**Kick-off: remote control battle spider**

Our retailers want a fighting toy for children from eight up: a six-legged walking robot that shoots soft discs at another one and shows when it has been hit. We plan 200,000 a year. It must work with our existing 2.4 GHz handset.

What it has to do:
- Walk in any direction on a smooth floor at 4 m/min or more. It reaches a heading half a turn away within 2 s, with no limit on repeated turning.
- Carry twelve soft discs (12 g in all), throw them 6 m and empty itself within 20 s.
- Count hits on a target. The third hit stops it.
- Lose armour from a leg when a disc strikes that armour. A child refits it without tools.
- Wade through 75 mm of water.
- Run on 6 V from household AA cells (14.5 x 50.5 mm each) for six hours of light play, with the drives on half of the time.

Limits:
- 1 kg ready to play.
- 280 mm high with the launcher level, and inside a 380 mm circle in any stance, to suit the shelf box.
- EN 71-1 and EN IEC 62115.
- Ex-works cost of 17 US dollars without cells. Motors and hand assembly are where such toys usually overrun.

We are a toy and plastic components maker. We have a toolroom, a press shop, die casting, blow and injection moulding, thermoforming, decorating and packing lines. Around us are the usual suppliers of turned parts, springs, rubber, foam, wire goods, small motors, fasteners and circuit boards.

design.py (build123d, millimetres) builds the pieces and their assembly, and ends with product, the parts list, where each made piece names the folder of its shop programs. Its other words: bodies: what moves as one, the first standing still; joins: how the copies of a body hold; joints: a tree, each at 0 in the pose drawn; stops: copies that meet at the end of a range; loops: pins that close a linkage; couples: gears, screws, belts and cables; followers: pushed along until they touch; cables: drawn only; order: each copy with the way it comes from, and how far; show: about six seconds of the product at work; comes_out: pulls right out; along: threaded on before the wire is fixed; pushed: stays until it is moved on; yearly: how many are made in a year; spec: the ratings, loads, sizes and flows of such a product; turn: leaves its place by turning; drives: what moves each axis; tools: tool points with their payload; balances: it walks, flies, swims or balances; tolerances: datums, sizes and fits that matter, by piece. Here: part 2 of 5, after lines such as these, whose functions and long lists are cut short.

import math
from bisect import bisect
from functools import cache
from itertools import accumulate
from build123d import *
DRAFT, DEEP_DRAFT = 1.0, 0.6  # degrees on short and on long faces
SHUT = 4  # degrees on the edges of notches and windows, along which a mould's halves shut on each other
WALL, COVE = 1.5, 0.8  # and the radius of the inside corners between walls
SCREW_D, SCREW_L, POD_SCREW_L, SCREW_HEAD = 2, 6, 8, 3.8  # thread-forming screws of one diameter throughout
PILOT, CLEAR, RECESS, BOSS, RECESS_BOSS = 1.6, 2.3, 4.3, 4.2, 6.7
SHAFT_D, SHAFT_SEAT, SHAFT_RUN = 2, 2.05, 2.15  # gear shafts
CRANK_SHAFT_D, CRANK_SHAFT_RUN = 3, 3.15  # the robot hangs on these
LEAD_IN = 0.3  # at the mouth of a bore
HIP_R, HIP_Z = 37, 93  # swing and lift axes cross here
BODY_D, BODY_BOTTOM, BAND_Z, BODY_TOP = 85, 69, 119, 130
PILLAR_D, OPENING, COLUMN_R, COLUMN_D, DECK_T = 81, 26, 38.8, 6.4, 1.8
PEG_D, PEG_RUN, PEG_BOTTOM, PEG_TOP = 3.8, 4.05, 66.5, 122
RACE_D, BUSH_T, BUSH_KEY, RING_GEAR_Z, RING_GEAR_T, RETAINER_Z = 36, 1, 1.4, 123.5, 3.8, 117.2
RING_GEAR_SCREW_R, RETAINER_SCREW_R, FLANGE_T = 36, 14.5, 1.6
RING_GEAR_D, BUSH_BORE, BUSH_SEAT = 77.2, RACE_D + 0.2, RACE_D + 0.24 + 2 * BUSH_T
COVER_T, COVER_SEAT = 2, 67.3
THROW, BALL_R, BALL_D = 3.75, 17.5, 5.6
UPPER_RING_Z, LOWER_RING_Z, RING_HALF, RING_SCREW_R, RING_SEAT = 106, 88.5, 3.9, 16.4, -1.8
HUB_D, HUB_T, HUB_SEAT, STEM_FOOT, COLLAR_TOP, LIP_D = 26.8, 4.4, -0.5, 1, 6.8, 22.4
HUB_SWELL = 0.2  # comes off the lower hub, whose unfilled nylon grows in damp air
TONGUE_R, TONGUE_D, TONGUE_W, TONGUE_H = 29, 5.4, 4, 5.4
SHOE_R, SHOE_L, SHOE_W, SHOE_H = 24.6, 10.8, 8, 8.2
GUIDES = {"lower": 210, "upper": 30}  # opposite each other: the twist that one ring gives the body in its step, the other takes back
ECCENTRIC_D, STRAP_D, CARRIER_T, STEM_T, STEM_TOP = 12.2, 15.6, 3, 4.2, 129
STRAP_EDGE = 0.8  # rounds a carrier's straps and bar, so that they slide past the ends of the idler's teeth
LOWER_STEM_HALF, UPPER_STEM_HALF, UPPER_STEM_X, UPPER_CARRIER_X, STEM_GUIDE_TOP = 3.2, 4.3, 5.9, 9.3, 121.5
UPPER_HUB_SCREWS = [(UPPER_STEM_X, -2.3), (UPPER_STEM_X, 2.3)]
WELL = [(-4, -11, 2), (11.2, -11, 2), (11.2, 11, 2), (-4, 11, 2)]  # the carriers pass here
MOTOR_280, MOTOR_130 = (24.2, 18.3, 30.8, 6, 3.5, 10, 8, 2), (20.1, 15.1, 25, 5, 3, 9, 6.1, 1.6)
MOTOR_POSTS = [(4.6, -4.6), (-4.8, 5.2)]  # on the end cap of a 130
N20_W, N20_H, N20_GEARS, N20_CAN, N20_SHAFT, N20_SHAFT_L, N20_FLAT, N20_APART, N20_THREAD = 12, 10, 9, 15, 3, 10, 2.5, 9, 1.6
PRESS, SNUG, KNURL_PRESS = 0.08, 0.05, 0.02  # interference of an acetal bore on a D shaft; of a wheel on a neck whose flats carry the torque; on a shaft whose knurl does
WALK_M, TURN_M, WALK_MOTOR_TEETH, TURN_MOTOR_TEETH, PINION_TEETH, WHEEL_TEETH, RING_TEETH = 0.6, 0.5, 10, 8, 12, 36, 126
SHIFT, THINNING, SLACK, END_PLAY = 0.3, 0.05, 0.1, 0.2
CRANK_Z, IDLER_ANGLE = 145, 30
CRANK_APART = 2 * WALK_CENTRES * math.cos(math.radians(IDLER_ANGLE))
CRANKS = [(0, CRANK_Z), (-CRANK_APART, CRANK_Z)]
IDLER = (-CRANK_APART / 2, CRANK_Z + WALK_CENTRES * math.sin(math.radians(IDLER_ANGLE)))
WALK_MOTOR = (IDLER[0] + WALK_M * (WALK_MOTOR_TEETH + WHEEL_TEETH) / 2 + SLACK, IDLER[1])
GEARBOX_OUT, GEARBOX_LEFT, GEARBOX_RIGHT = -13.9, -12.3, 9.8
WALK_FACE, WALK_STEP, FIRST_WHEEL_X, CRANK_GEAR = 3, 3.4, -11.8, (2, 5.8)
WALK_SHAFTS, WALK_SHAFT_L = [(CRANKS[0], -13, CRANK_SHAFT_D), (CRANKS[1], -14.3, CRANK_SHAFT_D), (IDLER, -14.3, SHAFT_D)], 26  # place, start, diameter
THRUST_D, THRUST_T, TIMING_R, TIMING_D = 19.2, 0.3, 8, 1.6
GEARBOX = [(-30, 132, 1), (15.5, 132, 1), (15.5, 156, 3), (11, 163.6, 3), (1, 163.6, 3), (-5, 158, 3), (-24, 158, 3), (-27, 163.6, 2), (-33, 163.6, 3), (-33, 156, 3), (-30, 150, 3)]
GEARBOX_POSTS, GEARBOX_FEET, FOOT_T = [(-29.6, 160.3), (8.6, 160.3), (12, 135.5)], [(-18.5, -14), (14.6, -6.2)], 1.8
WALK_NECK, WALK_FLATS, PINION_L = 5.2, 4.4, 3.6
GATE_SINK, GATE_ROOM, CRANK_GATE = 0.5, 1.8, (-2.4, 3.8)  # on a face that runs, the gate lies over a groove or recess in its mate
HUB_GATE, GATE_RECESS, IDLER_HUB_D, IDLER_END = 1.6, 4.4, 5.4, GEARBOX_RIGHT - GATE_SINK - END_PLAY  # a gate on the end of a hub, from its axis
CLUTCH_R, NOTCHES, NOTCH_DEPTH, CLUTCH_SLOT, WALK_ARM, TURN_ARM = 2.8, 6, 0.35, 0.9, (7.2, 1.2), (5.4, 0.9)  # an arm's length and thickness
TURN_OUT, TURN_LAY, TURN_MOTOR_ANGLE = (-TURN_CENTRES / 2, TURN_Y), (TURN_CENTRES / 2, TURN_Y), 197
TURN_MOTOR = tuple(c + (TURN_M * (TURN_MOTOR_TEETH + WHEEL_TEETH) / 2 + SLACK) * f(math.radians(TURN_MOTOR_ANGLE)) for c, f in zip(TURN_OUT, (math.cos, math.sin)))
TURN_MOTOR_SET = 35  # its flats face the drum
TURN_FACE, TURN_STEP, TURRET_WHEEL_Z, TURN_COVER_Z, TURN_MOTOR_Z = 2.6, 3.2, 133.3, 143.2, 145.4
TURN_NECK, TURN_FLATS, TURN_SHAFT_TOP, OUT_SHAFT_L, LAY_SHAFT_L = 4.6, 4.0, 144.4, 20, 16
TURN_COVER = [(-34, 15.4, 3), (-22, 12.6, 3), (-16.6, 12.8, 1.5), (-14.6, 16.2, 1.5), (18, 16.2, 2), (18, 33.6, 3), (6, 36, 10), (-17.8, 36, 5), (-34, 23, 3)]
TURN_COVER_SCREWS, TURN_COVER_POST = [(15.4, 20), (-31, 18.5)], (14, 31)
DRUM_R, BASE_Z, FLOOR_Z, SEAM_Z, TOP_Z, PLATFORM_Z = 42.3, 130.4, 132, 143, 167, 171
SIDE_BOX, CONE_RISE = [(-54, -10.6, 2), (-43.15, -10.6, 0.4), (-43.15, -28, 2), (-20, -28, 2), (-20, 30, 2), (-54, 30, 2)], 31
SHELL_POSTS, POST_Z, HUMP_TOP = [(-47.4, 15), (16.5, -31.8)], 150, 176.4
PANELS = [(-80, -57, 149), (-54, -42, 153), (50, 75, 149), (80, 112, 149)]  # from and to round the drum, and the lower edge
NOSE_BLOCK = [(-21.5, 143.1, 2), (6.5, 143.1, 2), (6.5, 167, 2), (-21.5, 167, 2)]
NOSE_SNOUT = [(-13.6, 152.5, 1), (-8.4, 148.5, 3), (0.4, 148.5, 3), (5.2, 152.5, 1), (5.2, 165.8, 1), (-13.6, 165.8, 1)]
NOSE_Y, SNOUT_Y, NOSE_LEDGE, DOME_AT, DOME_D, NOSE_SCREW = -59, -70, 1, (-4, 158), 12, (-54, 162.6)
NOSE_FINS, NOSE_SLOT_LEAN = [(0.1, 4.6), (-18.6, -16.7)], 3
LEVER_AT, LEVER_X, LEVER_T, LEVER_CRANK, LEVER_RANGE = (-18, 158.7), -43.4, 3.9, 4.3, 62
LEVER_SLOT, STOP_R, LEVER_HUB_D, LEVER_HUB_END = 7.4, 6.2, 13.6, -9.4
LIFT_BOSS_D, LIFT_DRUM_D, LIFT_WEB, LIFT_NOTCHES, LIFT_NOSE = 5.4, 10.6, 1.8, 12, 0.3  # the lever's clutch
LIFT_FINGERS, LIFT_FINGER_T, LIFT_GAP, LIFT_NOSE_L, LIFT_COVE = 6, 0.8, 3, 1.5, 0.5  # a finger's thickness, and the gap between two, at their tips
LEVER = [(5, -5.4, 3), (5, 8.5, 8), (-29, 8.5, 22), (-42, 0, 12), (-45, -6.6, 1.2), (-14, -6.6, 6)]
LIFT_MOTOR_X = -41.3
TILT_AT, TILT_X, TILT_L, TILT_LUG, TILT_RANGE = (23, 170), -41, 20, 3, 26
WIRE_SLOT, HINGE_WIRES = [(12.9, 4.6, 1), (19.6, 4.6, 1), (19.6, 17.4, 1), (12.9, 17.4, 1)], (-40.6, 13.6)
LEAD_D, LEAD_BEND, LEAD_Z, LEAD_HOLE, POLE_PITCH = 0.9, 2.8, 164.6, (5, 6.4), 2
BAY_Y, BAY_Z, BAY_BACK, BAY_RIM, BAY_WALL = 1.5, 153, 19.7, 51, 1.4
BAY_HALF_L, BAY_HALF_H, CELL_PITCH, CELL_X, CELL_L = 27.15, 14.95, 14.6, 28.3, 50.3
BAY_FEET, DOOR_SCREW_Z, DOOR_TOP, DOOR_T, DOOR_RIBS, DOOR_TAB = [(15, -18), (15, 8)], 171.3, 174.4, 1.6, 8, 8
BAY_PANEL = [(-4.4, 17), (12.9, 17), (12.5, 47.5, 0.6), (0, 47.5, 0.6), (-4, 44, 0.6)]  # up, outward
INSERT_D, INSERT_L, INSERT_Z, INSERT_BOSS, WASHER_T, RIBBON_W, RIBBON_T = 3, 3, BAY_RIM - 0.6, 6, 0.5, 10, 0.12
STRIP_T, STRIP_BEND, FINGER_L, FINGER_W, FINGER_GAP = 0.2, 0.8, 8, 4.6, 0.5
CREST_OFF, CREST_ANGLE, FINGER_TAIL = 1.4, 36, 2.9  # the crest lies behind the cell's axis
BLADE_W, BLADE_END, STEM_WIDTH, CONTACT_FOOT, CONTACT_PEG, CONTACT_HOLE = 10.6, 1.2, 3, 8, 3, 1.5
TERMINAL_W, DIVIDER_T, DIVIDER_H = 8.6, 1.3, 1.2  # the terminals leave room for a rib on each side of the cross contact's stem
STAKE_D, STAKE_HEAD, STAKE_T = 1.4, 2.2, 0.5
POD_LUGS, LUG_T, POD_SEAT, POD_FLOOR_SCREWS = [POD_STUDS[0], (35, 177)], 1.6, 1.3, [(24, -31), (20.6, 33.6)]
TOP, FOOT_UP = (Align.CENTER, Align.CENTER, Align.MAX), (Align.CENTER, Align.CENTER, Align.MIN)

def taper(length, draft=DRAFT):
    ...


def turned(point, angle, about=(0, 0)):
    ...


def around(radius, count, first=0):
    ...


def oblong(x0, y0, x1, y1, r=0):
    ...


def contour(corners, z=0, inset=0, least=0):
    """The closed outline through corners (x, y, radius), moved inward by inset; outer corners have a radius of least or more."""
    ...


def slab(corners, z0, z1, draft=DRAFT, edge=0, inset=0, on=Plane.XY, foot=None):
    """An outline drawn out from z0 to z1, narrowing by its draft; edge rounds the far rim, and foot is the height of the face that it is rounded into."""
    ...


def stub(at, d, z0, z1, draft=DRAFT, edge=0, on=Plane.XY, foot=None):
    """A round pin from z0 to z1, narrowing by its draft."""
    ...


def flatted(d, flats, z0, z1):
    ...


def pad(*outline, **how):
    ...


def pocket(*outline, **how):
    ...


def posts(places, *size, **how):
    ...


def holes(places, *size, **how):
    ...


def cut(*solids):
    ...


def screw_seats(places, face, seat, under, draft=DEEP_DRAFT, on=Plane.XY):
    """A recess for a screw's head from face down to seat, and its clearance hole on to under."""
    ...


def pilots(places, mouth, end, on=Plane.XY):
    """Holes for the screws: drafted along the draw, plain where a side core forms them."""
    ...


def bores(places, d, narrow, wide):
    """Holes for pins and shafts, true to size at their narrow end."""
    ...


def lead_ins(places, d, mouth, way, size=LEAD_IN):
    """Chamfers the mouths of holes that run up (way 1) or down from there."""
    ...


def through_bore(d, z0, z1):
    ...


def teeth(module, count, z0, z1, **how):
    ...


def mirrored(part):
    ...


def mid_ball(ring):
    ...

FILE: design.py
# ---------------------------------------------------------------- hip body, rings and carriers

ORIGIN, BUSH_TOP = [(0, 0)], BASE_Z - 0.05
COLUMNS, HIPS = around(COLUMN_R, 6, 30), around(HIP_R, 6)
RING_GEAR_SCREWS, RETAINER_SCREWS, RING_SCREWS = around(RING_GEAR_SCREW_R, 3, 20), around(RETAINER_SCREW_R, 3), around(RING_SCREW_R, 3, 60)


def spun(corners, angle, about=(0, 0)):
    return [(*turned(c, angle, about), *c[2:]) for c in corners]


def make_hip_body():
    deck, outside, half = BAND_Z + DECK_T, PILLAR_D / 2, OPENING / 2
    with BuildPart() as body:
        posts(ORIGIN, PILLAR_D, BAND_Z, BODY_BOTTOM, DEEP_DRAFT)
        for k in range(6):
            pad(spun(oblong(outside - 2, -4.8, outside + 0.6, 4.8), 60 * k + 30), BAND_Z, BODY_BOTTOM, DEEP_DRAFT)  # a raised band on each pillar
            add(slab(spun(oblong(30, -half - 2.3, 50, half + 2.3), 60 * k), BAND_Z, BODY_BOTTOM, DEEP_DRAFT) & stub((0, 0), PILLAR_D + 2.2, BAND_Z, BODY_BOTTOM, DEEP_DRAFT))  # a frame round each opening
        holes(ORIGIN, PILLAR_D - 4.8 + 2 * taper(BAND_Z - BODY_BOTTOM, DEEP_DRAFT), BODY_BOTTOM, BAND_Z, DEEP_DRAFT, edge=COVE)
        for k in range(6):
            pocket(spun(oblong(25, -half, 50, half), 60 * k), BAND_Z - 2, BODY_BOTTOM - 1, -DEEP_DRAFT)
        posts(COLUMNS, COLUMN_D, BAND_Z, BODY_BOTTOM, DEEP_DRAFT)
        for ring, way in GUIDES.items():  # upright guides for the rings' shoes
            for side in (1, -1):
                flank, lip = SHOE_W / 2 + 0.05, SHOE_R - 0.05
                guide = [(outside - 1.8, flank), (lip, flank), (lip, flank - 1), (lip - 1.7, flank - 1), (lip - 1.7, flank + 1.8, 1), (outside - 1.8, flank + 1.8)]
                pad(spun([(x, side * y, *r) for x, y, *r in guide], way), BAND_Z, HIP_Z + mid_ball(ring)[1] - THROW - 1.5, 0.52, foot=BAND_Z)
        posts(ORIGIN, BODY_D, BAND_Z, BODY_TOP, edge=0.4)
        holes(ORIGIN, BODY_D - 3.4, BODY_TOP, deck, edge=COVE)
        posts(ORIGIN, RACE_D + 5.4, deck, BUSH_TOP - BUSH_T, DEEP_DRAFT, foot=deck)  # the seat of the turret's bush
        holes(ORIGIN, BUSH_SEAT, BUSH_TOP - BUSH_T, BAND_Z - 0.1, DEEP_DRAFT)
        lead_ins(ORIGIN, BUSH_SEAT, BUSH_TOP - BUSH_T, -1)
        pad(oblong(-RACE_D / 2 - 2, -BUSH_KEY / 2, -RACE_D / 2 - 0.5, BUSH_KEY / 2), BAND_Z, BUSH_TOP - BUSH_T, DEEP_DRAFT)  # its key
        posts(HIPS, 6.8, deck, RING_GEAR_Z, foot=deck)
        posts(RING_GEAR_SCREWS, BOSS, deck, RING_GEAR_Z, foot=deck)
        for k in range(6):
            pad(spun(oblong(RING_GEAR_D / 2, -0.8, BODY_D / 2 - 1, 0.8), 60 * k + 45), deck, RING_GEAR_Z + FLANGE_T + 0.8, DEEP_DRAFT, edge=0.5)  # these ribs centre the ring gear
        holes(HIPS, PEG_RUN, BAND_Z - 2, PEG_TOP + 0.2, 0)
        lead_ins(HIPS, PEG_RUN, BAND_Z, 1)
        holes(COLUMNS, 3.5, deck + 0.1, 85, DEEP_DRAFT)
        pilots(COLUMNS, BODY_BOTTOM, 83)
        pilots(RING_GEAR_SCREWS, RING_GEAR_Z, BAND_Z)
    return body.part


def make_bottom_cover():
    under = BODY_BOTTOM - COVER_T
    with BuildPart() as cover:
        posts(ORIGIN, PILLAR_D + 1.4, BODY_BOTTOM, under, 3, edge=0.8)
        posts(COLUMNS, RECESS_BOSS, BODY_BOTTOM, under - 1.6, 3, edge=0.4)
        posts(HIPS, 6.6, under + 0.5, PEG_BOTTOM - 1.4, 3, edge=0.6)
        holes(HIPS, PEG_RUN, BODY_BOTTOM, PEG_BOTTOM - 0.15, 0)
        lead_ins(HIPS, PEG_RUN, BODY_BOTTOM, -1, 0.8)  # funnels for the six pegs
        screw_seats(COLUMNS, under - 1.6, COVER_SEAT, BODY_BOTTOM)
        for k in range(6):
            pocket(spun(oblong(10, -1, 24, 1, 0.9), 60 * k + 30), BODY_BOTTOM, under - 0.1, -2)  # drains
    return cover.part


def make_ring_gear():
    """The internal gear that the turret's pinion runs round."""
    with BuildPart() as gear:
        posts(ORIGIN, RING_GEAR_D, RING_GEAR_Z, RING_GEAR_Z + FLANGE_T)
        posts(ORIGIN, 2 * RING_GEAR_SCREW_R - RECESS, RING_GEAR_Z + FLANGE_T, RING_GEAR_Z + RING_GEAR_T)
        holes(RING_GEAR_SCREWS, CLEAR, RING_GEAR_Z, RING_GEAR_Z + FLANGE_T, 0)
        teeth(TURN_M, RING_TEETH, RING_GEAR_Z, RING_GEAR_Z + RING_GEAR_T, mode=Mode.SUBTRACT)
    return gear.part


def make_turret_bush():
    """Slit, so that it springs into its seat, over a key. Its greased flange bears the 46 N with which the standing legs draw the turret down."""
    with BuildPart() as bush:
        posts(ORIGIN, RACE_D + 5, BUSH_TOP, BUSH_TOP - BUSH_T)
        posts(ORIGIN, BUSH_BORE + 2 * BUSH_T, BUSH_TOP - BUSH_T, BAND_Z + 0.3, DEEP_DRAFT)
        holes(ORIGIN, BUSH_BORE, BUSH_TOP, BAND_Z, DEEP_DRAFT)
        lead_ins(ORIGIN, BUSH_BORE, BUSH_TOP, -1, 2 * LEAD_IN)  # clears the root of the turret's hub
        pocket(oblong(-RACE_D, -BUSH_KEY / 2 - 0.3, 0, BUSH_KEY / 2 + 0.3), BUSH_TOP, BAND_Z, -SHUT)
    return bush.part


def make_retainer():
    """Keeps the turret's hub in its bush. The upper carrier's stem slides on its rib, which keeps that carrier upright."""
    face, top = UPPER_STEM_X + STEM_T / 2 + 0.1, STEM_GUIDE_TOP - RETAINER_Z
    with BuildPart() as plate:
        posts(ORIGIN, RACE_D + 6, FLANGE_T, 0)
        pocket([(min(x, face), y, 1) for x, y, _ in WELL], FLANGE_T, 0, -DRAFT)
        pad(oblong(face, -9, face + 1.8, 9), FLANGE_T, top, DEEP_DRAFT, edge=0.6)
        holes(RETAINER_SCREWS, CLEAR, 0, FLANGE_T, 0)
    return plate.part


@cache
def ring_half():
    """Half of a ring that turns, greased, on a carrier's hub and holds the balls of three links."""
    with BuildPart() as half:
        posts(ORIGIN, HUB_D + 4.4, 0, RING_HALF)
        for k in range(3):
            pad(spun(oblong(12, -4.4, BALL_R + 2.7, 4.4, 2.6), 120 * k), 0, RING_HALF)
        posts(RING_SCREWS, RECESS_BOSS, 0, RING_HALF)
        holes(ORIGIN, HUB_D + 0.3, 0, HUB_T / 2 + 0.12)
        lead_ins(ORIGIN, HUB_D + 0.3, 0, 1)
        holes(ORIGIN, LIP_D, 0, RING_HALF + 0.1, -DRAFT)
        with PolarLocations(BALL_R, 3):
            Sphere(BALL_D / 2 + 0.12, mode=Mode.SUBTRACT)
        for k in range(3):
            frustum = Solid.make_loft([contour(oblong(-r * 1.42, -r * 1.1, r * 1.42, r * 1.1), BALL_R + r) for r in (1, 4)], ruled=True)
            cut(Rot(0, 0, 120 * k) * (Plane.YZ * frustum))  # the link swings in this mouth
    return half.part


def make_ring_top():
    neck = TONGUE_W / 2
    with BuildPart() as ring:
        add(ring_half())
        pad([(-neck - 2, 14), (neck + 2, 14), (neck, 19.5, 4), (neck, TONGUE_R), (-neck, TONGUE_R), (-neck, 19.5, 4)], 0, TONGUE_H, DEEP_DRAFT)
        posts([(0, TONGUE_R)], TONGUE_D, 0, TONGUE_H, DEEP_DRAFT)
        holes([(0, TONGUE_R), (0, 16.4)], 2.2, TONGUE_H, 1.4)  # cores
        posts(RING_SCREWS, BOSS, RING_HALF, RING_HALF + 0.4)
        pilots(RING_SCREWS, 0, RING_HALF + 0.4)
    return ring.part


def make_ring_shoe():
    """Rises and falls with a ring, whose tongue slides in and out of it."""
    with BuildPart() as shoe:
        for end in (0, SHOE_L):
            pad(oblong(-SHOE_W / 2, -SHOE_H / 2, SHOE_W / 2, SHOE_H / 2, 0.4), SHOE_L / 2, end, DEEP_DRAFT)
        for end in (0, SHOE_L):
            pocket(oblong(-TONGUE_D / 2 - 0.1, -TONGUE_H / 2 - 0.1, TONGUE_D / 2 + 0.1, TONGUE_H / 2 + 0.1), SHOE_L / 2, end, -DEEP_DRAFT)
    return shoe.part


def make_ring_bottom():
    with BuildPart() as ring:
        add(mirrored(ring_half()))
        screw_seats(RING_SCREWS, -RING_HALF, RING_SEAT, 0)
    return ring.part


def hub_with_collar(d, x, half):
    """A disc for a ring to turn on. Its collar takes the foot of a carrier's stem, and with it the bending; the screws only pull."""
    socket = oblong(x - STEM_T / 2 - 0.02, -half - 0.02, x + STEM_T / 2 + 0.02, half + 0.02)
    posts(ORIGIN, d, HUB_T / 2, -HUB_T / 2, DEEP_DRAFT)
    pad(oblong(x - STEM_T / 2 - 1.35, -half - 1.35, x + STEM_T / 2 + 1.35, half + 1.35, 1.4), HUB_T / 2, COLLAR_TOP, DEEP_DRAFT)
    pocket(socket, STEM_FOOT, COLLAR_TOP, -0.52)
    pocket(socket, COLLAR_TOP - LEAD_IN - 0.1, COLLAR_TOP, -45, inset=0.05)


def hub_core(side):
    pocket([(side * 4.8, -8.4, 1), (side * 4.8, 8.4, 1), (side * 10, 3.4, 2), (side * 10, -3.4, 2)], -HUB_T / 2, 0.4)


def make_upper_hub():
    """The lower carrier passes through it."""
    (x, y0), (_, y1), stroke = *UPPER_HUB_SCREWS, LOWER_STEM_HALF + 2 * THROW + 0.3
    with BuildPart() as hub:
        hub_with_collar(HUB_D, UPPER_STEM_X, UPPER_STEM_HALF)
        pocket(oblong(-STEM_T / 2 - 0.3, -stroke, STEM_T / 2 + 0.3, stroke, 0.6), HUB_T / 2, -HUB_T / 2, -DRAFT)
        hub_core(-1)
        pocket(oblong(x - RECESS / 2, y0 - RECESS / 2, x + RECESS / 2, y1 + RECESS / 2, 2), HUB_SEAT, -HUB_T / 2, -DRAFT)
        holes(UPPER_HUB_SCREWS, CLEAR, HUB_SEAT, STEM_FOOT, 0)
    return hub.part


def make_lower_hub():
    with BuildPart() as hub:
        hub_with_collar(HUB_D - HUB_SWELL, 0, LOWER_STEM_HALF)
        for side in (1, -1):
            hub_core(side)
        screw_seats(ORIGIN, -HUB_T / 2, HUB_SEAT, STEM_FOOT)
    return hub.part


def carrier_side(half, thickness, low):
    """From its parting face: two straps that ride the eccentrics and so keep it level, a bar between them, and the root of the stem."""
    with BuildPart() as side:
        posts(CRANKS, STRAP_D, 0, thickness, DEEP_DRAFT, edge=STRAP_EDGE)
        pad(oblong(-CRANK_APART, CRANK_Z - 5, 0, CRANK_Z + 0.4), 0, thickness, DEEP_DRAFT, edge=STRAP_EDGE)
        pad([(-CRANK_APART, CRANK_Z - 7), (-6, CRANK_Z - 7.6, 2), (-half, STEM_TOP + 1, 0), (-half, low, 0), (half, low, 0), (half, STEM_TOP + 1, 0), (6, CRANK_Z - 3), (-CRANK_APART, CRANK_Z - 3)], 0, thickness, DEEP_DRAFT)
        holes(CRANKS, ECCENTRIC_D + 0.2, 0, thickness * 1.1, -DEEP_DRAFT)
        lead_ins(CRANKS, ECCENTRIC_D + 0.25, thickness, -math.copysign(1, thickness))
    return side.part


def make_lower_carrier():
    foot = LOWER_RING_Z + STEM_FOOT
    with BuildPart() as carrier:
        add(carrier_side(LOWER_STEM_HALF, CARRIER_T / 2, STEM_TOP - 1))
        pad(oblong(-LOWER_STEM_HALF, foot, LOWER_STEM_HALF, STEM_TOP), 0, STEM_T / 2, DEEP_DRAFT)
        mirror(about=Plane.XY)
        pilots(ORIGIN, foot - 0.1, foot + SCREW_L, on=Plane.ZX)
    return carrier.part


def make_upper_carrier():
    """Its stem is cranked in toward the axis."""
    foot, half, middle = UPPER_RING_Z + STEM_FOOT, UPPER_STEM_HALF, UPPER_STEM_X - UPPER_CARRIER_X
    low = STEM_GUIDE_TOP + THROW + 0.5
    with BuildPart() as carrier:
        add(carrier_side(half + 0.4, -CARRIER_T, low))
        pad(oblong(-half, foot, half, STEM_TOP), middle + STEM_T / 2, middle - STEM_T / 2, DEEP_DRAFT)
        pocket(oblong(-9, low - 1, 9, low + 0.3), middle + STEM_T / 2, 0.1, -10)
        pocket(oblong(1.6 - half, foot + 8, half - 1.6, STEM_TOP - 2, 1), middle - STEM_T / 2, middle + 0.3)
        pilots([(middle, y) for _, y in UPPER_HUB_SCREWS], foot - 0.1, foot + SCREW_L, on=Plane.ZX)
    return carrier.part



def compound_gear(module, face, step, bore):
    with BuildPart() as gear:
        teeth(module, WHEEL_TEETH, 0, face)
        cut(stub((0, 0), module * (WHEEL_TEETH - 8), face, face - 1, 10) - stub((0, 0), module * (PINION_TEETH + 3.5), face - 1, face, 10))
        teeth(module, PINION_TEETH, face, face + step + END_PLAY)
        through_bore(bore, 0, face + step + END_PLAY)
    return gear.part


def make_walk_gear():
    return compound_gear(WALK_M, WALK_FACE, WALK_STEP, CRANK_SHAFT_RUN)


def make_turn_gear():
    return compound_gear(TURN_M, TURN_FACE, TURN_STEP, SHAFT_RUN)


def motor_pinion(module, count):
    """Pressed on against a stepped anvil, which sets its depth."""
    with BuildPart() as pinion:
        teeth(module, count, 0, PINION_L)
        holes(ORIGIN, SHAFT_D - KNURL_PRESS, 0, PINION_L, 0)
        lead_ins(ORIGIN, SHAFT_D - KNURL_PRESS, 0, 1)
    return pinion.part


def make_walk_pinion():
    return motor_pinion(WALK_M, WALK_MOTOR_TEETH)


def make_turn_pinion():
    return motor_pinion(TURN_M, TURN_MOTOR_TEETH)


def notch(out):
    """A ramp of 45 degrees on each side, from the clutch's drum out to this radius, on +y."""
    foot = CLUTCH_R - NOTCH_DEPTH
    return [(-0.2, foot), (0.2, foot), (0.2 + out - foot, out), (foot - 0.2 - out, out)]


def clutch_pinion(module, face, step):
    with BuildPart() as pinion:
        posts(ORIGIN, 2 * CLUTCH_R, 0, face, 0)
        for k in range(NOTCHES):
            pocket(spun(notch(CLUTCH_R + 0.5), 360 * k / NOTCHES), 0, face, 0)
        teeth(module, PINION_TEETH, face, face + step + END_PLAY)
        holes(ORIGIN, SHAFT_RUN, 0, face + step + END_PLAY, 0)
        lead_ins(ORIGIN, SHAFT_RUN, face + step + END_PLAY, -1)
    return pinion.part


def clutch_wheel(module, face, length, thickness):
    inner, tip = CLUTCH_R + 0.15, 1
    outer = inner + thickness
    with BuildPart() as wheel:
        teeth(module, WHEEL_TEETH, 0, face)
        holes(ORIGIN, 2 * CLUTCH_R + 0.2, 0, face, 0)
        for side in (1, -1):
            slot = [(-length, inner - CLUTCH_SLOT, 0.4), (tip + CLUTCH_SLOT, inner - CLUTCH_SLOT, 0), (tip + CLUTCH_SLOT, outer + CLUTCH_SLOT, 0.4), (-length, outer + CLUTCH_SLOT, 0.4),
                    (-length, outer, 0.4), (tip, outer, 0), (tip, inner, 0), (-length, inner, 0.4)]
            pocket([(x, side * y, r) for x, y, r in slot], 0, face, 0)
            pad([(x, side * y) for x, y in notch(inner + 0.1)], 0, face, 0)
    return wheel.part


def make_walk_clutch_pinion():
    return clutch_pinion(WALK_M, WALK_FACE, WALK_STEP)


def make_turn_clutch_pinion():
    return clutch_pinion(TURN_M, TURN_FACE, TURN_STEP)


def make_walk_clutch():
    return clutch_wheel(WALK_M, WALK_FACE, *WALK_ARM)


def make_turn_clutch():
    return clutch_wheel(TURN_M, TURN_FACE, *TURN_ARM)


def keyed_wheel(module, face, neck, flats, mouth):
    """Pressed on a neck up to its shoulder; the lead-in is in the lower (0) or upper (-1) face."""
    with BuildPart() as wheel:
        teeth(module, WHEEL_TEETH, 0, face)
        cut(flatted(neck - SNUG, flats - SNUG, 0, face))
        chamfer(wheel.faces().filter_by(Plane.XY).sort_by(Axis.Z)[mouth].inner_wires()[0].edges(), LEAD_IN)
    return wheel.part


def make_idler_wheel():
    return keyed_wheel(WALK_M, WALK_FACE, WALK_NECK, WALK_FLATS, -1)


def make_turret_wheel():
    return keyed_wheel(TURN_M, TURN_FACE, TURN_NECK, TURN_FLATS, 0)


def keyed_neck(neck, flats, root, shoulder, end):
    posts(ORIGIN, neck + 2 * taper(shoulder - root, DEEP_DRAFT), root, shoulder, DEEP_DRAFT)
    add(flatted(neck, flats, shoulder, end))


IDLER_WHEEL_X = FIRST_WHEEL_X + 2 * WALK_STEP


def make_idler():
    """Turns both cranks the same way."""
    with BuildPart() as idler:
        teeth(WALK_M, PINION_TEETH, *CRANK_GEAR)
        keyed_neck(WALK_NECK, WALK_FLATS, CRANK_GEAR[0], IDLER_WHEEL_X + WALK_FACE, IDLER_WHEEL_X)
        posts(ORIGIN, IDLER_HUB_D, CRANK_GEAR[1], IDLER_END, DEEP_DRAFT)
        for end in (IDLER_WHEEL_X, GEARBOX_RIGHT):
            bores(ORIGIN, SHAFT_RUN - 0.05, CRANK_GEAR[0], end)
    return idler.part


PINION_COLLAR = (RING_GEAR_Z + RING_GEAR_T + 0.7, BASE_Z - 1)


def make_turret_pinion():
    """A collar above the ring gear takes its gate, on a rim that nothing touches."""
    tip, foot, (top, collar) = BAND_Z + DECK_T + END_PLAY, RING_GEAR_Z - 0.4, PINION_COLLAR
    end = TURRET_WHEEL_Z + TURN_FACE + 0.3  # the first gear stands on it
    with BuildPart() as pinion:
        teeth(TURN_M, PINION_TEETH, foot, top)
        posts(ORIGIN, TURN_M * (PINION_TEETH + 3), collar, top)
        posts(ORIGIN, TURN_NECK + 1.8, collar, BASE_Z - END_PLAY)
        keyed_neck(TURN_NECK, TURN_FLATS, BASE_Z - END_PLAY, TURRET_WHEEL_Z, end)
        posts(ORIGIN, 3.4, foot, tip, 3)  # it stands on this pivot
        bores(ORIGIN, SHAFT_RUN - 0.1, TURN_SHAFT_TOP - OUT_SHAFT_L, end)
        lead_ins(ORIGIN, SHAFT_RUN + 0.1, end, -1)
    return pinion.part


def make_crank():
    """A gear with an eccentric on each side, half a turn apart. The straps run against its raised faces, clear of the teeth."""
    ends = IDLER_WHEEL_X + WALK_FACE + 2 * END_PLAY, GEARBOX_RIGHT - END_PLAY
    with BuildPart() as crank:
        teeth(WALK_M, WHEEL_TEETH, *CRANK_GEAR)
        for side, root, end in zip((1, -1), CRANK_GEAR, ends):
            land = root - side * THRUST_T
            posts(ORIGIN, THRUST_D, root, land, 10)
            posts([(side * THROW, 0)], ECCENTRIC_D, root, end, DEEP_DRAFT)
            holes([(side * 5.6, 0)], 5.6, end, root + side * 2)
        through_bore(CRANK_SHAFT_RUN, *ends)
        holes([(0, TIMING_R)], TIMING_D, *ends, 0)  # for the jig's pin
    return crank.part


def fork_foot(across, level, root, screw):
    """A foot that is open toward its end, so that it needs no side core."""
    way = math.copysign(1, screw - root)
    pad(oblong(across - 3.4, level, across + 3.4, level + FOOT_T), root, screw + way * 2.6, 0.55)
    pocket(oblong(across - CLEAR / 2, level - 1, across + CLEAR / 2, level + 3), screw - way * CLEAR / 2, screw + way * 3, -DRAFT)


def make_motor_plate():
    """The walking gearbox's left side, with its three posts and the motor's seat."""
    y, z = WALK_MOTOR
    with BuildPart() as plate:
        pad(GEARBOX, GEARBOX_LEFT, GEARBOX_OUT, DEEP_DRAFT)
        posts(GEARBOX_POSTS, 4.5, GEARBOX_LEFT, GEARBOX_RIGHT, DEEP_DRAFT)
        for (at, start, d), end in zip(WALK_SHAFTS, (IDLER_WHEEL_X + WALK_FACE + END_PLAY, FIRST_WHEEL_X + WALK_STEP - END_PLAY, FIRST_WHEEL_X - END_PLAY)):
            posts([at], 8 if at == IDLER else d + 2.6, GEARBOX_LEFT, end, DEEP_DRAFT)
            if start < GEARBOX_OUT:
                posts([at], d + 2, GEARBOX_OUT, start - 1)
            bores([at], d + 0.02, start, end)
            if at == IDLER:  # the gate of the clutch's pinion runs in this recess
                holes([at], GATE_RECESS, end, end - GATE_SINK, 10)
                end -= GATE_SINK
            lead_ins([at], d + 0.02 + 2 * taper(end - start, DEEP_DRAFT), end, -1)
        for side in (1, -1):
            pad(oblong(y + side * (MOTOR_280[1] / 2 + 0.03), z + 2.8 * (side < 0) - 7 * (side > 0), y + side * (MOTOR_280[1] / 2 + 1.6), z + 5.5), GEARBOX_OUT, GEARBOX_OUT - 8, DEEP_DRAFT)
        pad(oblong(y - MOTOR_280[1] / 2 - 1.6, z - 9, y - MOTOR_280[1] / 2 - 0.03, z - 3), GEARBOX_OUT, GEARBOX_OUT - 8, DEEP_DRAFT)
        holes([WALK_MOTOR], MOTOR_280[6] + 0.1, GEARBOX_OUT, GEARBOX_LEFT, 0)
        lead_ins([WALK_MOTOR], MOTOR_280[6] + 0.1, GEARBOX_OUT, 1)
        fork_foot(GEARBOX_FEET[0][1], FLOOR_Z + 0.03, GEARBOX_OUT, GEARBOX_FEET[0][0])
        pilots(GEARBOX_POSTS, GEARBOX_RIGHT, GEARBOX_RIGHT - 7)
    return plate.part


def make_gearbox_plate():
    out = GEARBOX_RIGHT + FLANGE_T
    with BuildPart() as plate:
        pad(GEARBOX, GEARBOX_RIGHT, out, DEEP_DRAFT)
        for at, start, d in WALK_SHAFTS:
            posts([at], d + 2.6, out, start + WALK_SHAFT_L + 1.2)
            holes([at], d + 0.05, GEARBOX_RIGHT, start + WALK_SHAFT_L + 0.15, 0)
            lead_ins([at], d + 0.05, GEARBOX_RIGHT, 1)
        add(stub(IDLER, IDLER_HUB_D + 0.8, GEARBOX_RIGHT, IDLER_END + END_PLAY, 10) - stub(IDLER, GATE_RECESS, IDLER_END + END_PLAY, GEARBOX_RIGHT, 10))  # the idler runs on this ring, and its gate inside it
        holes([(y, z + TIMING_R) for y, z in CRANKS], TIMING_D, GEARBOX_RIGHT, out, 0)  # two pins of the jig stand through these, and time the cranks
        fork_foot(GEARBOX_FEET[1][1], FLOOR_Z + 0.03, out, GEARBOX_FEET[1][0])
        holes(GEARBOX_POSTS, CLEAR, GEARBOX_RIGHT, out, 0)
        track, floor = 2 * math.hypot(*CRANK_GATE), GEARBOX_RIGHT + GATE_SINK
        cut(*(stub(at, track + GATE_ROOM, GEARBOX_RIGHT, floor, 5) - stub(at, track - GATE_ROOM, GEARBOX_RIGHT, floor, -5) for at in CRANKS))  # the cranks' gates run in these grooves
    return plate.part


def motor_ribs(at, angle, z, height):
    """Two ribs that hold a 130 motor by its flats."""
    for side in (1, -1):
        pad(spun(oblong(-1, side * (MOTOR_130[1] / 2 + 0.03), 5, side * (MOTOR_130[1] / 2 + 1.3)), angle, at), z, z + height, DEEP_DRAFT)


def motor_posts(at, angle, ceiling, face):
    """Two posts that hold a 130 motor down by its end cap, clear of the bearing. Their points crush, and so take up the can's tolerance."""
    places, cap = spun(MOTOR_POSTS, angle, at), face + MOTOR_130[2]
    posts(places, 2.2, ceiling, cap + 0.8)
    posts(places, 1.4, cap + 0.8, cap, 30)


def make_turn_cover():
    under = TURRET_WHEEL_Z + 2 * TURN_STEP + TURN_FACE + END_PLAY
    with BuildPart() as cover:
        pad(TURN_COVER, TURN_COVER_Z, TURN_MOTOR_Z)
        posts([TURN_OUT], 4.4, TURN_COVER_Z, under)
        posts([TURN_LAY], 4.2, TURN_COVER_Z, under - TURN_STEP)
        pad(spun(oblong(0, -0.7, 5.4, 0.7, 0.5), 0, TURN_LAY), TURN_COVER_Z, under - TURN_STEP)  # keeps the clutch's wheel on its drum
        holes([TURN_LAY], GATE_RECESS, under - TURN_STEP, under - TURN_STEP + GATE_SINK, 10)  # clears the drum's gate
        motor_ribs(TURN_MOTOR, TURN_MOTOR_SET, TURN_MOTOR_Z, 6)
        posts([TURN_COVER_POST], BOSS + 0.2, TURN_MOTOR_Z, POST_Z)
        holes([TURN_OUT, TURN_LAY], SHAFT_SEAT, under - TURN_STEP, TURN_SHAFT_TOP + 0.1, 0)
        lead_ins([TURN_OUT], SHAFT_SEAT, under, 1)
        lead_ins([TURN_LAY], SHAFT_SEAT, under - TURN_STEP + GATE_SINK, 1)
        holes([TURN_MOTOR], MOTOR_130[6] + 0.1, TURN_COVER_Z, TURN_MOTOR_Z, 0)
        lead_ins([TURN_MOTOR], MOTOR_130[6] + 0.1, TURN_MOTOR_Z, -1)
        screw_seats(TURN_COVER_SCREWS, TURN_MOTOR_Z, TURN_COVER_Z + FOOT_T, TURN_COVER_Z)
        pilots([TURN_COVER_POST], POST_Z, TURN_COVER_Z + 1.2)
    return cover.part


# ---------------------------------------------------------------- turret

BAY_OUT_L, BAY_OUT_H = BAY_HALF_L + BAY_WALL, BAY_HALF_H + BAY_WALL
BAY_FOOT_Z = BAY_Z - BAY_OUT_H + 0.4
BAY_NOTCH = oblong(BAY_BACK - BAY_WALL - 0.2, BAY_Y - BAY_OUT_L - 0.1, 60, BAY_Y + BAY_OUT_L + 0.1)
LEVER_WALL = SIDE_BOX[2][0]
TAB_X = BAY_RIM - 3.4  # the door's tab


def under_edges(room):
    """Where its floor meets its walls."""
    floors = [e for face in room.faces() if face.normal_at().Z < -0.5 for e in face.edges()]
    return [e for e in floors if floors.count(e) == 1]


def base_body(wall=0.0):
    """The drum's lower part, the box on its left that a cone cuts away, and the wedge under the battery bay."""
    floor, slope, top = BASE_Z + wall * 1.6 / WALL, math.tan(math.radians(CONE_RISE)), BAY_Z - BAY_OUT_H - 0.05
    cone = Solid.make_cone(DRUM_R - 3, DRUM_R - 3 + 16 / slope, 16, Plane((0, 0, BASE_Z - 1 + wall * 1.2), x_dir=(1, 0, 0)))
    wedge = slab([(20, floor), (31, floor), (BAY_RIM + 1, top - 1.1 + wall * 1.1), (BAY_RIM + 1, top + 1 + wall), (20, top + 1 + wall)], -40, 40, 0, on=Plane.XZ)
    wedge &= slab(oblong(20, BAY_Y - BAY_OUT_L, BAY_RIM, BAY_Y + BAY_OUT_L, 0.6 + 1.5 * wall), top + 1 + wall, floor, inset=wall)
    box = slab(SIDE_BOX, SEAM_Z, floor, inset=wall) & cone
    if wall:  # the room inside runs past the seam, and has round corners
        box = slab([(x, y, r + COVE) for x, y, r in SIDE_BOX], SEAM_Z + 4, floor, inset=wall - taper(4)) & cone
        box, wedge = (room.solid().fillet(COVE, under_edges(room)) for room in (box, wedge))
    return stub((0, 0), 2 * (DRUM_R - wall), SEAM_Z, floor, edge=wall and COVE).fuse(box, wedge)


def lever_slot(play=0.0):
    """In the shell's side, as wide as LEVER_SLOT at the lever's axis."""
    (y, z), above = LEVER_AT, 2.2
    return slab(oblong(LEVER_WALL - 1, y - LEVER_SLOT / 2, LEVER_WALL + 3, y + LEVER_SLOT / 2), z + above, SEAM_Z - 1, -SHUT, inset=taper(above, SHUT) + play)


def make_turret_base():
    (y, z), (motor_y, motor_z) = LEVER_AT, WALK_MOTOR
    hub_z, motor_end = RETAINER_Z + FLANGE_T, GEARBOX_OUT - MOTOR_280[2]
    gears = lambda front: oblong(front, y - N20_H / 2 - 0.08, LIFT_MOTOR_X + N20_GEARS + 0.08, y + N20_H / 2 + 0.08)
    with BuildPart() as inside:
        pad(gears(LIFT_MOTOR_X + 1.6), z + 2, BASE_Z, -DEEP_DRAFT, inset=-1.3, foot=FLOOR_Z)  # the lift motor's cradle
        pad(gears(LEVER_WALL + 2), SEAM_Z, BASE_Z, -DEEP_DRAFT, inset=-1.4)
        pocket(gears(LEVER_WALL), z - N20_W / 2, z + 3, -DEEP_DRAFT)
        pocket([(*corner[:2], 0.7 + COVE) for corner in gears(LEVER_WALL + 0.7)], z, BASE_Z, DEEP_DRAFT, inset=0.7)
        pocket([(y - 5.04, z - 6.05, 3.2), (y + 5.04, z - 6.05, 3.2), (y + 5.14, z + 3), (y - 5.14, z + 3)], LIFT_MOTOR_X + N20_GEARS - 1, LIFT_MOTOR_X + 13, 0, on=Plane.YZ)
        pad(oblong(motor_end + 8, motor_y - 5, motor_end + 9.5, motor_y + 5), motor_z - MOTOR_280[0] / 2 - 0.03, BASE_Z, -DEEP_DRAFT, foot=FLOOR_Z)  # the walking motor lies on this rib
        for side in (1, -1):
            pad(oblong(motor_end - 1.9, motor_y + side * 4.6, motor_end - 0.1, motor_y + side * 8), motor_z + 2, BASE_Z, -DEEP_DRAFT)  # and against these
        posts(SHELL_POSTS, BOSS - 0.1, POST_Z, BASE_Z, -DEEP_DRAFT, foot=FLOOR_Z)
        posts(TURN_COVER_SCREWS, BOSS, TURN_COVER_Z, BASE_Z, -DEEP_DRAFT, foot=FLOOR_Z)
        posts(BAY_FEET, BOSS, BAY_FOOT_Z, BASE_Z, -DEEP_DRAFT, foot=FLOOR_Z)
        posts([TURN_OUT], 7.4, TURRET_WHEEL_Z - END_PLAY, BASE_Z, -DRAFT)
        posts([TURN_LAY], 4.4, TURRET_WHEEL_Z - END_PLAY, BASE_Z, -DRAFT)
    with BuildPart() as base:
        add(base_body())
        cut(base_body(WALL))
        pocket(BAY_NOTCH, BAY_Z - BAY_OUT_H - 0.05, SEAM_Z + 1, -SHUT)
        add(inside.part & base_body(WALL / 2).fuse(slab(oblong(-52, -36, 30, 36), SEAM_Z - 0.5, TOP_Z, 0)))
        add(slab(oblong(LEVER_WALL + 0.1, y - LEVER_SLOT, LEVER_WALL + WALL - 0.05, y + LEVER_SLOT), SEAM_Z, z - STOP_R - 0.4, DEEP_DRAFT) & lever_slot(0.15))  # closes the shell's slot under the lever's lug
        posts(ORIGIN, RACE_D, BASE_Z, hub_z, DEEP_DRAFT, foot=BASE_Z)
        holes(ORIGIN, RACE_D - 2 * WALL - 0.2, hub_z, BASE_Z, DEEP_DRAFT, edge=COVE)
        posts(RETAINER_SCREWS, BOSS + 0.3, BASE_Z, hub_z, DEEP_DRAFT)
        posts(GEARBOX_FEET, BOSS, BASE_Z, BASE_Z - 2.8)
        posts([TURN_LAY], 4.4, BASE_Z, TURN_SHAFT_TOP - LAY_SHAFT_L - 0.9)
        pocket(WELL, FLOOR_Z, BASE_Z - 0.1, 0)
        pocket(oblong(TAB_X - 0.55, BAY_Y - DOOR_TAB / 2 - 0.2, TAB_X + 1.55, BAY_Y + DOOR_TAB / 2 + 0.2), BASE_Z, BAY_FOOT_Z, -DRAFT)
        holes([TURN_OUT], TURN_NECK + 0.2, BASE_Z, TURRET_WHEEL_Z, 0)
        lead_ins([TURN_OUT], TURN_NECK + 0.2, BASE_Z, 1)
        holes([TURN_LAY], SHAFT_SEAT, TURRET_WHEEL_Z, TURN_SHAFT_TOP - LAY_SHAFT_L, 0)
        lead_ins([TURN_LAY], SHAFT_SEAT, TURRET_WHEEL_Z - END_PLAY, -1)
        pilots(RETAINER_SCREWS, hub_z, BASE_Z)
        pilots(GEARBOX_FEET, FLOOR_Z, BASE_Z - 2.8)
        pilots(SHELL_POSTS, POST_Z, POST_Z - 10)
        pilots(TURN_COVER_SCREWS, TURN_COVER_Z, TURN_COVER_Z - 9)
        pilots(BAY_FEET, BAY_FOOT_Z, FLOOR_Z - 0.4)
    return base.part


def lead_hole(more=0):
    """Beside the launcher's hinge; a plug passes it."""
    half_x, half_y = (size / 2 + more for size in LEAD_HOLE)
    return spun(oblong(-half_x, -half_y, half_x, half_y, 0.6 + more), 0, HINGE_WIRES)


def shell_body(wall=0.0):
    hump = spun(oblong(-12.2, -9.6, 15.6, 9.6, 7), TURN_MOTOR_SET, TURN_MOTOR)  # over the turning motor and its leads
    return stub((0, 0), 2 * (DRUM_R - wall), SEAM_Z, TOP_Z - wall, DEEP_DRAFT, edge=COVE if wall else 0.6).fuse(
        slab(SIDE_BOX, SEAM_Z, TOP_Z - wall, DEEP_DRAFT, edge=wall and COVE, inset=wall), slab(hump, TOP_Z - 3, HUMP_TOP - wall, edge=2.4 - wall, inset=wall, foot=None if wall else TOP_Z))


def bay_gusset(side):
    """Behind the wall's end beside the battery bay."""
    x = math.sqrt((DRUM_R - WALL) ** 2 - (BAY_Y + side * BAY_OUT_L) ** 2) - 0.3
    return slab([(x, SEAM_Z), (x - taper(TOP_Z - SEAM_Z, SHUT), TOP_Z), (DRUM_R, TOP_Z), (DRUM_R, SEAM_Z)], -BAY_Y - side * 20, -side * DRUM_R, 0, on=Plane.XZ)


def make_turret_shell():
    ceiling, tubes = TOP_Z - WALL, [*SHELL_POSTS, TURN_COVER_POST]
    (y, z), (tilt_y, tilt_z) = LEVER_AT, TILT_AT
    with BuildPart() as shell:
        add(shell_body())
        for start, end, low in PANELS:  # sunk panels, open at the top
            half = DRUM_R * math.sin(math.radians(end - start) / 2)
            view = Plane((0, 0, 0), x_dir=(*turned((0, 1), (start + end) / 2), 0), z_dir=(*turned((1, 0), (start + end) / 2), 0))
            cut(slab([(4 - half, low), (half - 4, low), (half - 0.6, low + 5), (half, TOP_Z + 1), (-half, TOP_Z + 1), (0.6 - half, low + 5)], 30, 50, 0, on=view) - stub((0, 0), 2 * DRUM_R - 0.8, SEAM_Z, TOP_Z + 2, DEEP_DRAFT))
        for (left, right), top in zip(NOSE_FINS, (ceiling - 0.4, ceiling - 1)):  # they stand on the wall over its whole height, and carry the nose
            middle = (left + right) / 2
            pad(oblong(middle - 0.95, NOSE_Y + 2, middle + 0.95, -30), SEAM_Z, top, DEEP_DRAFT)
            fillet([e for e in shell.edges(Select.NEW) if abs((e @ 0).Z - (e @ 1).Z) > 15], COVE)
            flare = taper(NOSE_Y + 32, NOSE_SLOT_LEAN)
            pad([(left - 0.03, NOSE_Y + 2), (right + 0.03, NOSE_Y + 2), (right + flare, -30), (left - flare, -30)], SEAM_Z, SEAM_Z + WALL, DEEP_DRAFT)  # fills the nose's slot
        left, right = NOSE_FINS[0]
        pad(oblong(left, NOSE_Y + 2, right, NOSE_SCREW[0] + 3), SEAM_Z, ceiling - 1, DEEP_DRAFT)  # takes its screw
        pocket(oblong(left + 1.2, NOSE_SCREW[0] - 1.7, right - 1.2, NOSE_SCREW[0] + 1.7, 0.5), SEAM_Z, SEAM_Z + 7)
        cut(shell_body(WALL) - [bay_gusset(side) for side in (1, -1)])
        posts(tubes, RECESS_BOSS + 0.2, ceiling, POST_Z, DEEP_DRAFT, foot=ceiling)
        holes(tubes, RECESS + 0.3, TOP_Z, POST_Z + WALL, DEEP_DRAFT)
        holes(tubes, CLEAR, POST_Z + WALL, POST_Z, 0)
        motor_posts(TURN_MOTOR, TURN_MOTOR_SET, HUMP_TOP - WALL, TURN_MOTOR_Z)  # these hold the motors down
        pad(oblong(LIFT_MOTOR_X - 0.5, y - 3.6, LIFT_MOTOR_X + N20_GEARS, y + 3.6), ceiling, z + N20_W / 2 + 0.05)
        pad(oblong(-36, WALK_MOTOR[0] - 4, -34.4, WALK_MOTOR[0] + 4), ceiling, WALK_MOTOR[1] + MOTOR_280[0] / 2 + 0.05)
        posts(POD_FLOOR_SCREWS, BOSS, ceiling, ceiling - 3.4)
        pilots(POD_FLOOR_SCREWS, TOP_Z, ceiling - 3.4)
        pocket(BAY_NOTCH, SEAM_Z - 1, TOP_Z + 1, -DEEP_DRAFT)
        cut(lever_slot())
        pocket(WIRE_SLOT, TOP_Z, ceiling)
        pocket(lead_hole(0.7), TOP_Z, ceiling)
        for side in (1, -1):  # the launcher's hinge
            lug = [(tilt_y - 3, TOP_Z - 0.5), (tilt_y + 3, TOP_Z - 0.5), (tilt_y + 2.7, tilt_z + 2.7, 2.5), (tilt_y - 2.7, tilt_z + 2.7, 2.5)]
            add(slab(lug, -60, 0, 0, on=Plane.YZ) & slab(oblong(TILT_X + side * (TILT_L / 2 - TILT_LUG), 10, TILT_X + side * TILT_L / 2, 30), TOP_Z - 0.5, tilt_z + 4, DEEP_DRAFT))
        holes([TILT_AT], SHAFT_SEAT, TILT_X - TILT_L / 2 - 1, TILT_X + TILT_L / 2 + 1, 0, on=Plane.YZ)
        pilots([NOSE_SCREW], left - 1, right + 1, on=Plane.YZ)
    return shell.part


def make_nose():
    """X is across, Y up and Z forward."""
    block, snout, (x, z), r = -NOSE_Y, -SNOUT_Y, DOME_AT, DOME_D / 2
    sphere = (r * r + 4 * 4) / (2 * 4)  # the dome stands 4 high
    with BuildPart() as nose:
        pad(NOSE_BLOCK, 30, block, DEEP_DRAFT, edge=1)
        pad(NOSE_SNOUT, block - 1.4, snout, edge=0.6)
        for (right, top, _), (left, *_), high, *length in ((*NOSE_BLOCK[2:], 2.2, 30, block - 1.2, DEEP_DRAFT), (*NOSE_SNOUT[4:], 2.8, block - 1.4, snout - 0.7)):
            pad(oblong(left - NOSE_LEDGE, top - high, right + NOSE_LEDGE, top - 0.2, 0.6), *length)  # a ledge along the top of each side
        posts([DOME_AT], DOME_D + 2.4, snout, snout + 0.5, 20)
        with Locations(Location((x, z, snout + 4.5 - sphere))):
            Sphere(sphere, arc_size1=0, align=FOOT_UP)
        pocket(NOSE_BLOCK, 30, block - WALL, DEEP_DRAFT, edge=COVE, inset=WALL)
        pocket(NOSE_SNOUT, block - 3, snout - WALL, edge=COVE, inset=WALL + 0.1)
        with Locations(Location((x, z, snout + 4.5 - sphere))):
            Sphere(sphere - WALL, arc_size1=0, align=FOOT_UP, mode=Mode.SUBTRACT)
        holes(ORIGIN, 2 * DRUM_R + 0.3, SEAM_Z - 1, TOP_Z + 1, 0, on=Plane.ZX)
        for left, right in NOSE_FINS:
            pocket(oblong(left - 0.12, SEAM_Z - 1, right + 0.12, SEAM_Z + 3), block - 1.9, 30, -NOSE_SLOT_LEAN)
        pad(oblong(NOSE_FINS[0][1] - 0.2, NOSE_SCREW[1] - 2.4, NOSE_BLOCK[1][0] - 1, NOSE_SCREW[1] + 2.4), block - WALL, -NOSE_SCREW[0] - 2.4, DEEP_DRAFT)  # the screw clamps this on the fin
        holes([(NOSE_SCREW[1], -NOSE_SCREW[0])], CLEAR, 4, 8, 0, on=Plane.YZ)
    return nose.part


def d_bore(angle, mouth, end):
    """For the D shaft of an N20 gear motor, pressed on; its flat faces this angle."""
    cut(stub((0, 0), N20_SHAFT - PRESS, mouth, end, 0) & slab(spun(oblong(-2, -2, N20_FLAT - N20_SHAFT / 2 - PRESS / 2, 2), angle), mouth, end, 0))
    holes(ORIGIN, N20_SHAFT + 2 * LEAD_IN, mouth, mouth + math.copysign(0.9, end - mouth), 45)


def lift_tooth(tip, angle):
    """A ridge of the lever's clutch, with flanks of 45 degrees."""
    foot = LIFT_DRUM_D / 2 - 0.5
    return spun([(foot, foot - tip - 0.2), (tip, -0.2), (tip, 0.2), (foot, tip - foot + 0.2)], angle)


def make_lift_lever():
    """Cranked inward in front of the turret's side box. Its hub is the drum of a slip clutch, and the flat faces of its lug meet the sides of the shell's slot."""
    middle = [(8, 0), (-14, 0), (-24, LEVER_CRANK), (-50, LEVER_CRANK)]
    plan = [(x, z, 6 * (-50 < x < 8)) for x, z in middle] + [(x, z - LEVER_T, 6 * (-50 < x < 8)) for x, z in middle[::-1]]
    half = math.radians(LEVER_RANGE / 2 - SHUT)
    lug = [(r, side * (LEVER_SLOT / 2 * math.cos(math.radians(SHUT)) - 0.01 - r * math.sin(half)) / math.cos(half)) for r, side in ((3.2, 1), (3.2, -1), (STOP_R, -1), (STOP_R, 1))]
    with BuildPart() as lever:
        pad(LEVER, LEVER_CRANK, -LEVER_T, DEEP_DRAFT)
        add(slab(plan, -15, 15, 0, on=Plane.XZ), mode=Mode.INTERSECT)
        posts(ORIGIN, LEVER_HUB_D, 0, LEVER_HUB_END, edge=0.5)
        pad(spun(lug, 270 + LEVER_RANGE / 2), 0, 1.65, DEEP_DRAFT)
        holes(ORIGIN, LIFT_DRUM_D, -LIFT_WEB, LEVER_HUB_END, -0.52)
        for k in range(LIFT_NOTCHES):
            pocket(lift_tooth(LIFT_DRUM_D / 2 + LIFT_NOSE + 0.03, 360 * k / LIFT_NOTCHES), -LIFT_WEB, LEVER_HUB_END, -0.52)
        bores(ORIGIN, LIFT_BOSS_D + 0.15, 0, -LIFT_WEB)
        lead_ins(ORIGIN, LIFT_BOSS_D + 0.25, -LIFT_WEB, 1)
    return lever.part


def make_lift_clutch():
    """Pressed on the shaft until that bottoms in its bore, it carries the lever. Its fingers lie along the axis, so their noses ride out of the lever's notches
    at 0.12 N m either way, and neither a stop nor a hand on the launcher strips the gear motor."""
    low, high, outer = LEVER_HUB_END + 0.2, -LIFT_WEB - 0.1, LIFT_DRUM_D / 2 - 0.1
    floor = low + 1.2
    with BuildPart() as clutch:
        posts(ORIGIN, 2 * outer, high, low, DEEP_DRAFT)
        holes(ORIGIN, 2 * (outer - LIFT_FINGER_T), high, floor, 2.5, edge=LIFT_COVE)
        for k in range(LIFT_FINGERS):
            angle = 360 * k / LIFT_FINGERS
            pocket(spun(oblong(2, -LIFT_GAP / 2, outer + 2, LIFT_GAP / 2), angle + 180 / LIFT_FINGERS), high, floor + LIFT_COVE + 0.1, SHUT, edge=COVE)
            pad(lift_tooth(LIFT_DRUM_D / 2 + LIFT_NOSE, angle), high, high - LIFT_NOSE_L, DEEP_DRAFT)
        posts(ORIGIN, LIFT_BOSS_D + 2 * taper(high - floor, DEEP_DRAFT), floor, 0, DEEP_DRAFT, edge=0.3)
        d_bore(0, 0, LIFT_MOTOR_X - N20_SHAFT_L - LEVER_X)
    return clutch.part


# The battery bay's pieces have X along the cells, Y up and Z outward, from the middle of the bay.
CELL_ROWS = (-CELL_PITCH / 2, CELL_PITCH / 2)
CONTACT_Y = BAY_HALF_L - taper(BAY_RIM - BAY_BACK, DEEP_DRAFT)  # the end wall at its foot
WINDOW_Y = BAY_Y + CONTACT_FOOT - 1.6 - CONTACT_Y
CONTACT_PEGS = [(end * (CONTACT_Y - CONTACT_PEG), row) for end in (1, -1) for row in CELL_ROWS] + [(CONTACT_PEG - CONTACT_Y, 0)]

def battery_box_with(staked):
    """The contacts drop over its pegs, which are then staked hot."""
    outside, back, screw = oblong(-BAY_OUT_L, -BAY_OUT_H, BAY_OUT_L, BAY_OUT_H, 2), BAY_BACK - BAY_WALL, (0, DOOR_SCREW_Z - BAY_Z)
    with BuildPart() as box:
        pad(outside, BAY_RIM, back, DEEP_DRAFT)
        posts([screw], INSERT_BOSS, BAY_RIM, BAY_RIM - 5.6, DEEP_DRAFT)
        pad(oblong(-INSERT_BOSS / 2, BAY_HALF_H, INSERT_BOSS / 2, screw[1]), BAY_RIM, BAY_RIM - 5.6, DEEP_DRAFT)
        pocket(outside, BAY_RIM, BAY_BACK, DEEP_DRAFT, edge=COVE, inset=BAY_WALL)
        cut(slab(BAY_PANEL, -40, 40, 0, on=Plane.YZ) - slab(outside, BAY_RIM, back - 2, DEEP_DRAFT, inset=0.3))  # a sunk panel on each end
        posts(CONTACT_PEGS, STAKE_D, BAY_BACK, BAY_BACK + STRIP_T + STAKE_T * (1 if staked else (STAKE_HEAD / STAKE_D) ** 2), 0)
        if staked:
            posts(CONTACT_PEGS, STAKE_HEAD, BAY_BACK + STRIP_T, BAY_BACK + STRIP_T + STAKE_T, 0)
        for row in CELL_ROWS:
            for x in (-12, 12):
                pad(oblong(x - 0.6, row - 3, x + 0.6, row + 3), BAY_BACK, CELL_X - 7.2)  # the cells lie on these ribs
        for side in (1, -1):  # two ribs on the back and the end wall keep the cross contact off the terminals
            y = side * (STEM_WIDTH + CELL_PITCH - TERMINAL_W) / 4
            for reach, height in ((CONTACT_FOOT, DIVIDER_H), (DIVIDER_H, finger_sizes(0)[0] + BLADE_END)):
                pad(oblong(-CONTACT_Y - BAY_WALL / 2, y - DIVIDER_T / 2, reach - CONTACT_Y, y + DIVIDER_T / 2), BAY_BACK, BAY_BACK + height, DEEP_DRAFT)
        holes([(WINDOW_Y - BAY_Y, row) for row in CELL_ROWS], 2.6, back, BAY_BACK, 0)  # the leads are soldered through these
        pocket(oblong(-DOOR_TAB / 2 - 0.2, -BAY_OUT_H - 1, DOOR_TAB / 2 + 0.2, -BAY_HALF_H + 1), TAB_X - 0.2, BAY_RIM + 1, -SHUT)
        for x, y in BAY_FEET:
            fork_foot(y - BAY_Y, BAY_FOOT_Z - BAY_Z, back, x)
        holes([screw], 4.3, BAY_RIM, INSERT_Z, 0)
        holes([screw], INSERT_D - 0.04, INSERT_Z, INSERT_Z - INSERT_L, 0)
        holes([screw], CLEAR, INSERT_Z, BAY_RIM - 4.4, 0)
    return box.part


def make_battery_box():
    return battery_box_with(staked=True)


def make_battery_door():
    low, top, face, screw = -BAY_OUT_H, DOOR_TOP - BAY_Z, BAY_RIM + DOOR_T, (0, DOOR_SCREW_Z - BAY_Z)
    pitch = 2 * (BAY_OUT_L - 1) / DOOR_RIBS
    with BuildPart() as door:
        pad([(-BAY_OUT_L, low, 2), (BAY_OUT_L, low, 2), (BAY_OUT_L, top, 1), (-BAY_OUT_L, top, 1)], BAY_RIM, face, 3)
        for k in range(DOOR_RIBS):
            x = (k - (DOOR_RIBS - 1) / 2) * pitch
            pad(oblong(x - pitch / 2 + 0.9, low + 7.6, x + pitch / 2 - 0.9, top - (6.4 if abs(x) < pitch else 2.4), 0.6), face, face + 1, 10)
            pad(oblong(x - pitch / 2 + 0.9, low + 1.2, x + pitch / 2 - 0.9, low + 6.2, 1.6), face, face + 1, 10)
        tab = [(low, BAY_RIM), (low - 0.03, TAB_X + 1.4), (low - 1.4, TAB_X + 1.4), (low - 1.5, TAB_X), (low + 1.5, TAB_X), (low + 1.6, BAY_RIM)]
        pad(tab, -DOOR_TAB / 2, DOOR_TAB / 2, 0, on=Plane.YZ)  # it hooks into the base
        for x in (-12, 12):
            pad(oblong(x - 0.7, -12, x + 0.7, 12), BAY_RIM, CELL_X + CELL_PITCH + 4.4)  # they cradle the cells
        holes([(row, CELL_X + CELL_PITCH) for row in CELL_ROWS], 14.5, -14, 14, 0, on=Plane.YZ)
        holes([screw], CLEAR, BAY_RIM, face, 0)
    return door.part


# A finger is bent to a shallow V: cells ride over it both ways, and its tail meets the wall before it is overstressed.
STRIP_OUT, FOOT_ANGLE = STRIP_BEND + STRIP_T, 90 - DEEP_DRAFT
CROSS_HALF = CELL_PITCH / 2 + BLADE_W / 2


def bend_length(angle):
    return math.radians(angle) * (STRIP_BEND + STRIP_T / 2)


def finger_sizes(layer):
    """For the inner (0) or outer cell: where the finger's root is, the angle at which its crest meets the cell, and its flat length."""
    crest = CELL_X - BAY_BACK + layer * CELL_PITCH - CREST_OFF
    rise = CONTACT_Y + taper(crest, DEEP_DRAFT) - CELL_L / 2
    angle = round(math.degrees(math.asin((rise - STRIP_T - 0.04) / FINGER_L)), 1)
    return round(crest + FINGER_L + 0.2, 1), angle, bend_length(angle) + FINGER_L + bend_length(CREST_ANGLE) + FINGER_TAIL


def bent_leg(root, width, *legs):
    """A leg of the strip that leaves its root toward the back wall, by bends (up if positive) and straights."""
    at, heading, under, over = Vector(0, 0), 0, [], []
    for angle, length in legs:
        radii = (STRIP_OUT, STRIP_BEND) if angle > 0 else (-STRIP_BEND, -STRIP_OUT)
        centre, onward = Vector(*turned((0, radii[0]), heading, (at.X, at.Y))), Vector(*turned((length, 0), heading + angle))
        for edges, r in zip((under, over), radii):
            arc = [centre + Vector(*turned((0, -r), heading + a)) for a in (0, angle / 2, angle)]
            edges += [Edge.make_three_point_arc(*arc), Edge.make_line(arc[-1], arc[-1] + onward)]
        at, heading = under[-1] @ 1, heading + angle
    side = Wire([*under, Edge.make_line(at, over[-1] @ 1), *over[::-1], Edge.make_line(over[0] @ 0, under[0] @ 0)])
    return Pos(*root) * Rot(0, 0, 180) * (Plane.XZ.offset(-width / 2) * Solid.extrude(Face(side), (0, 0, width)))
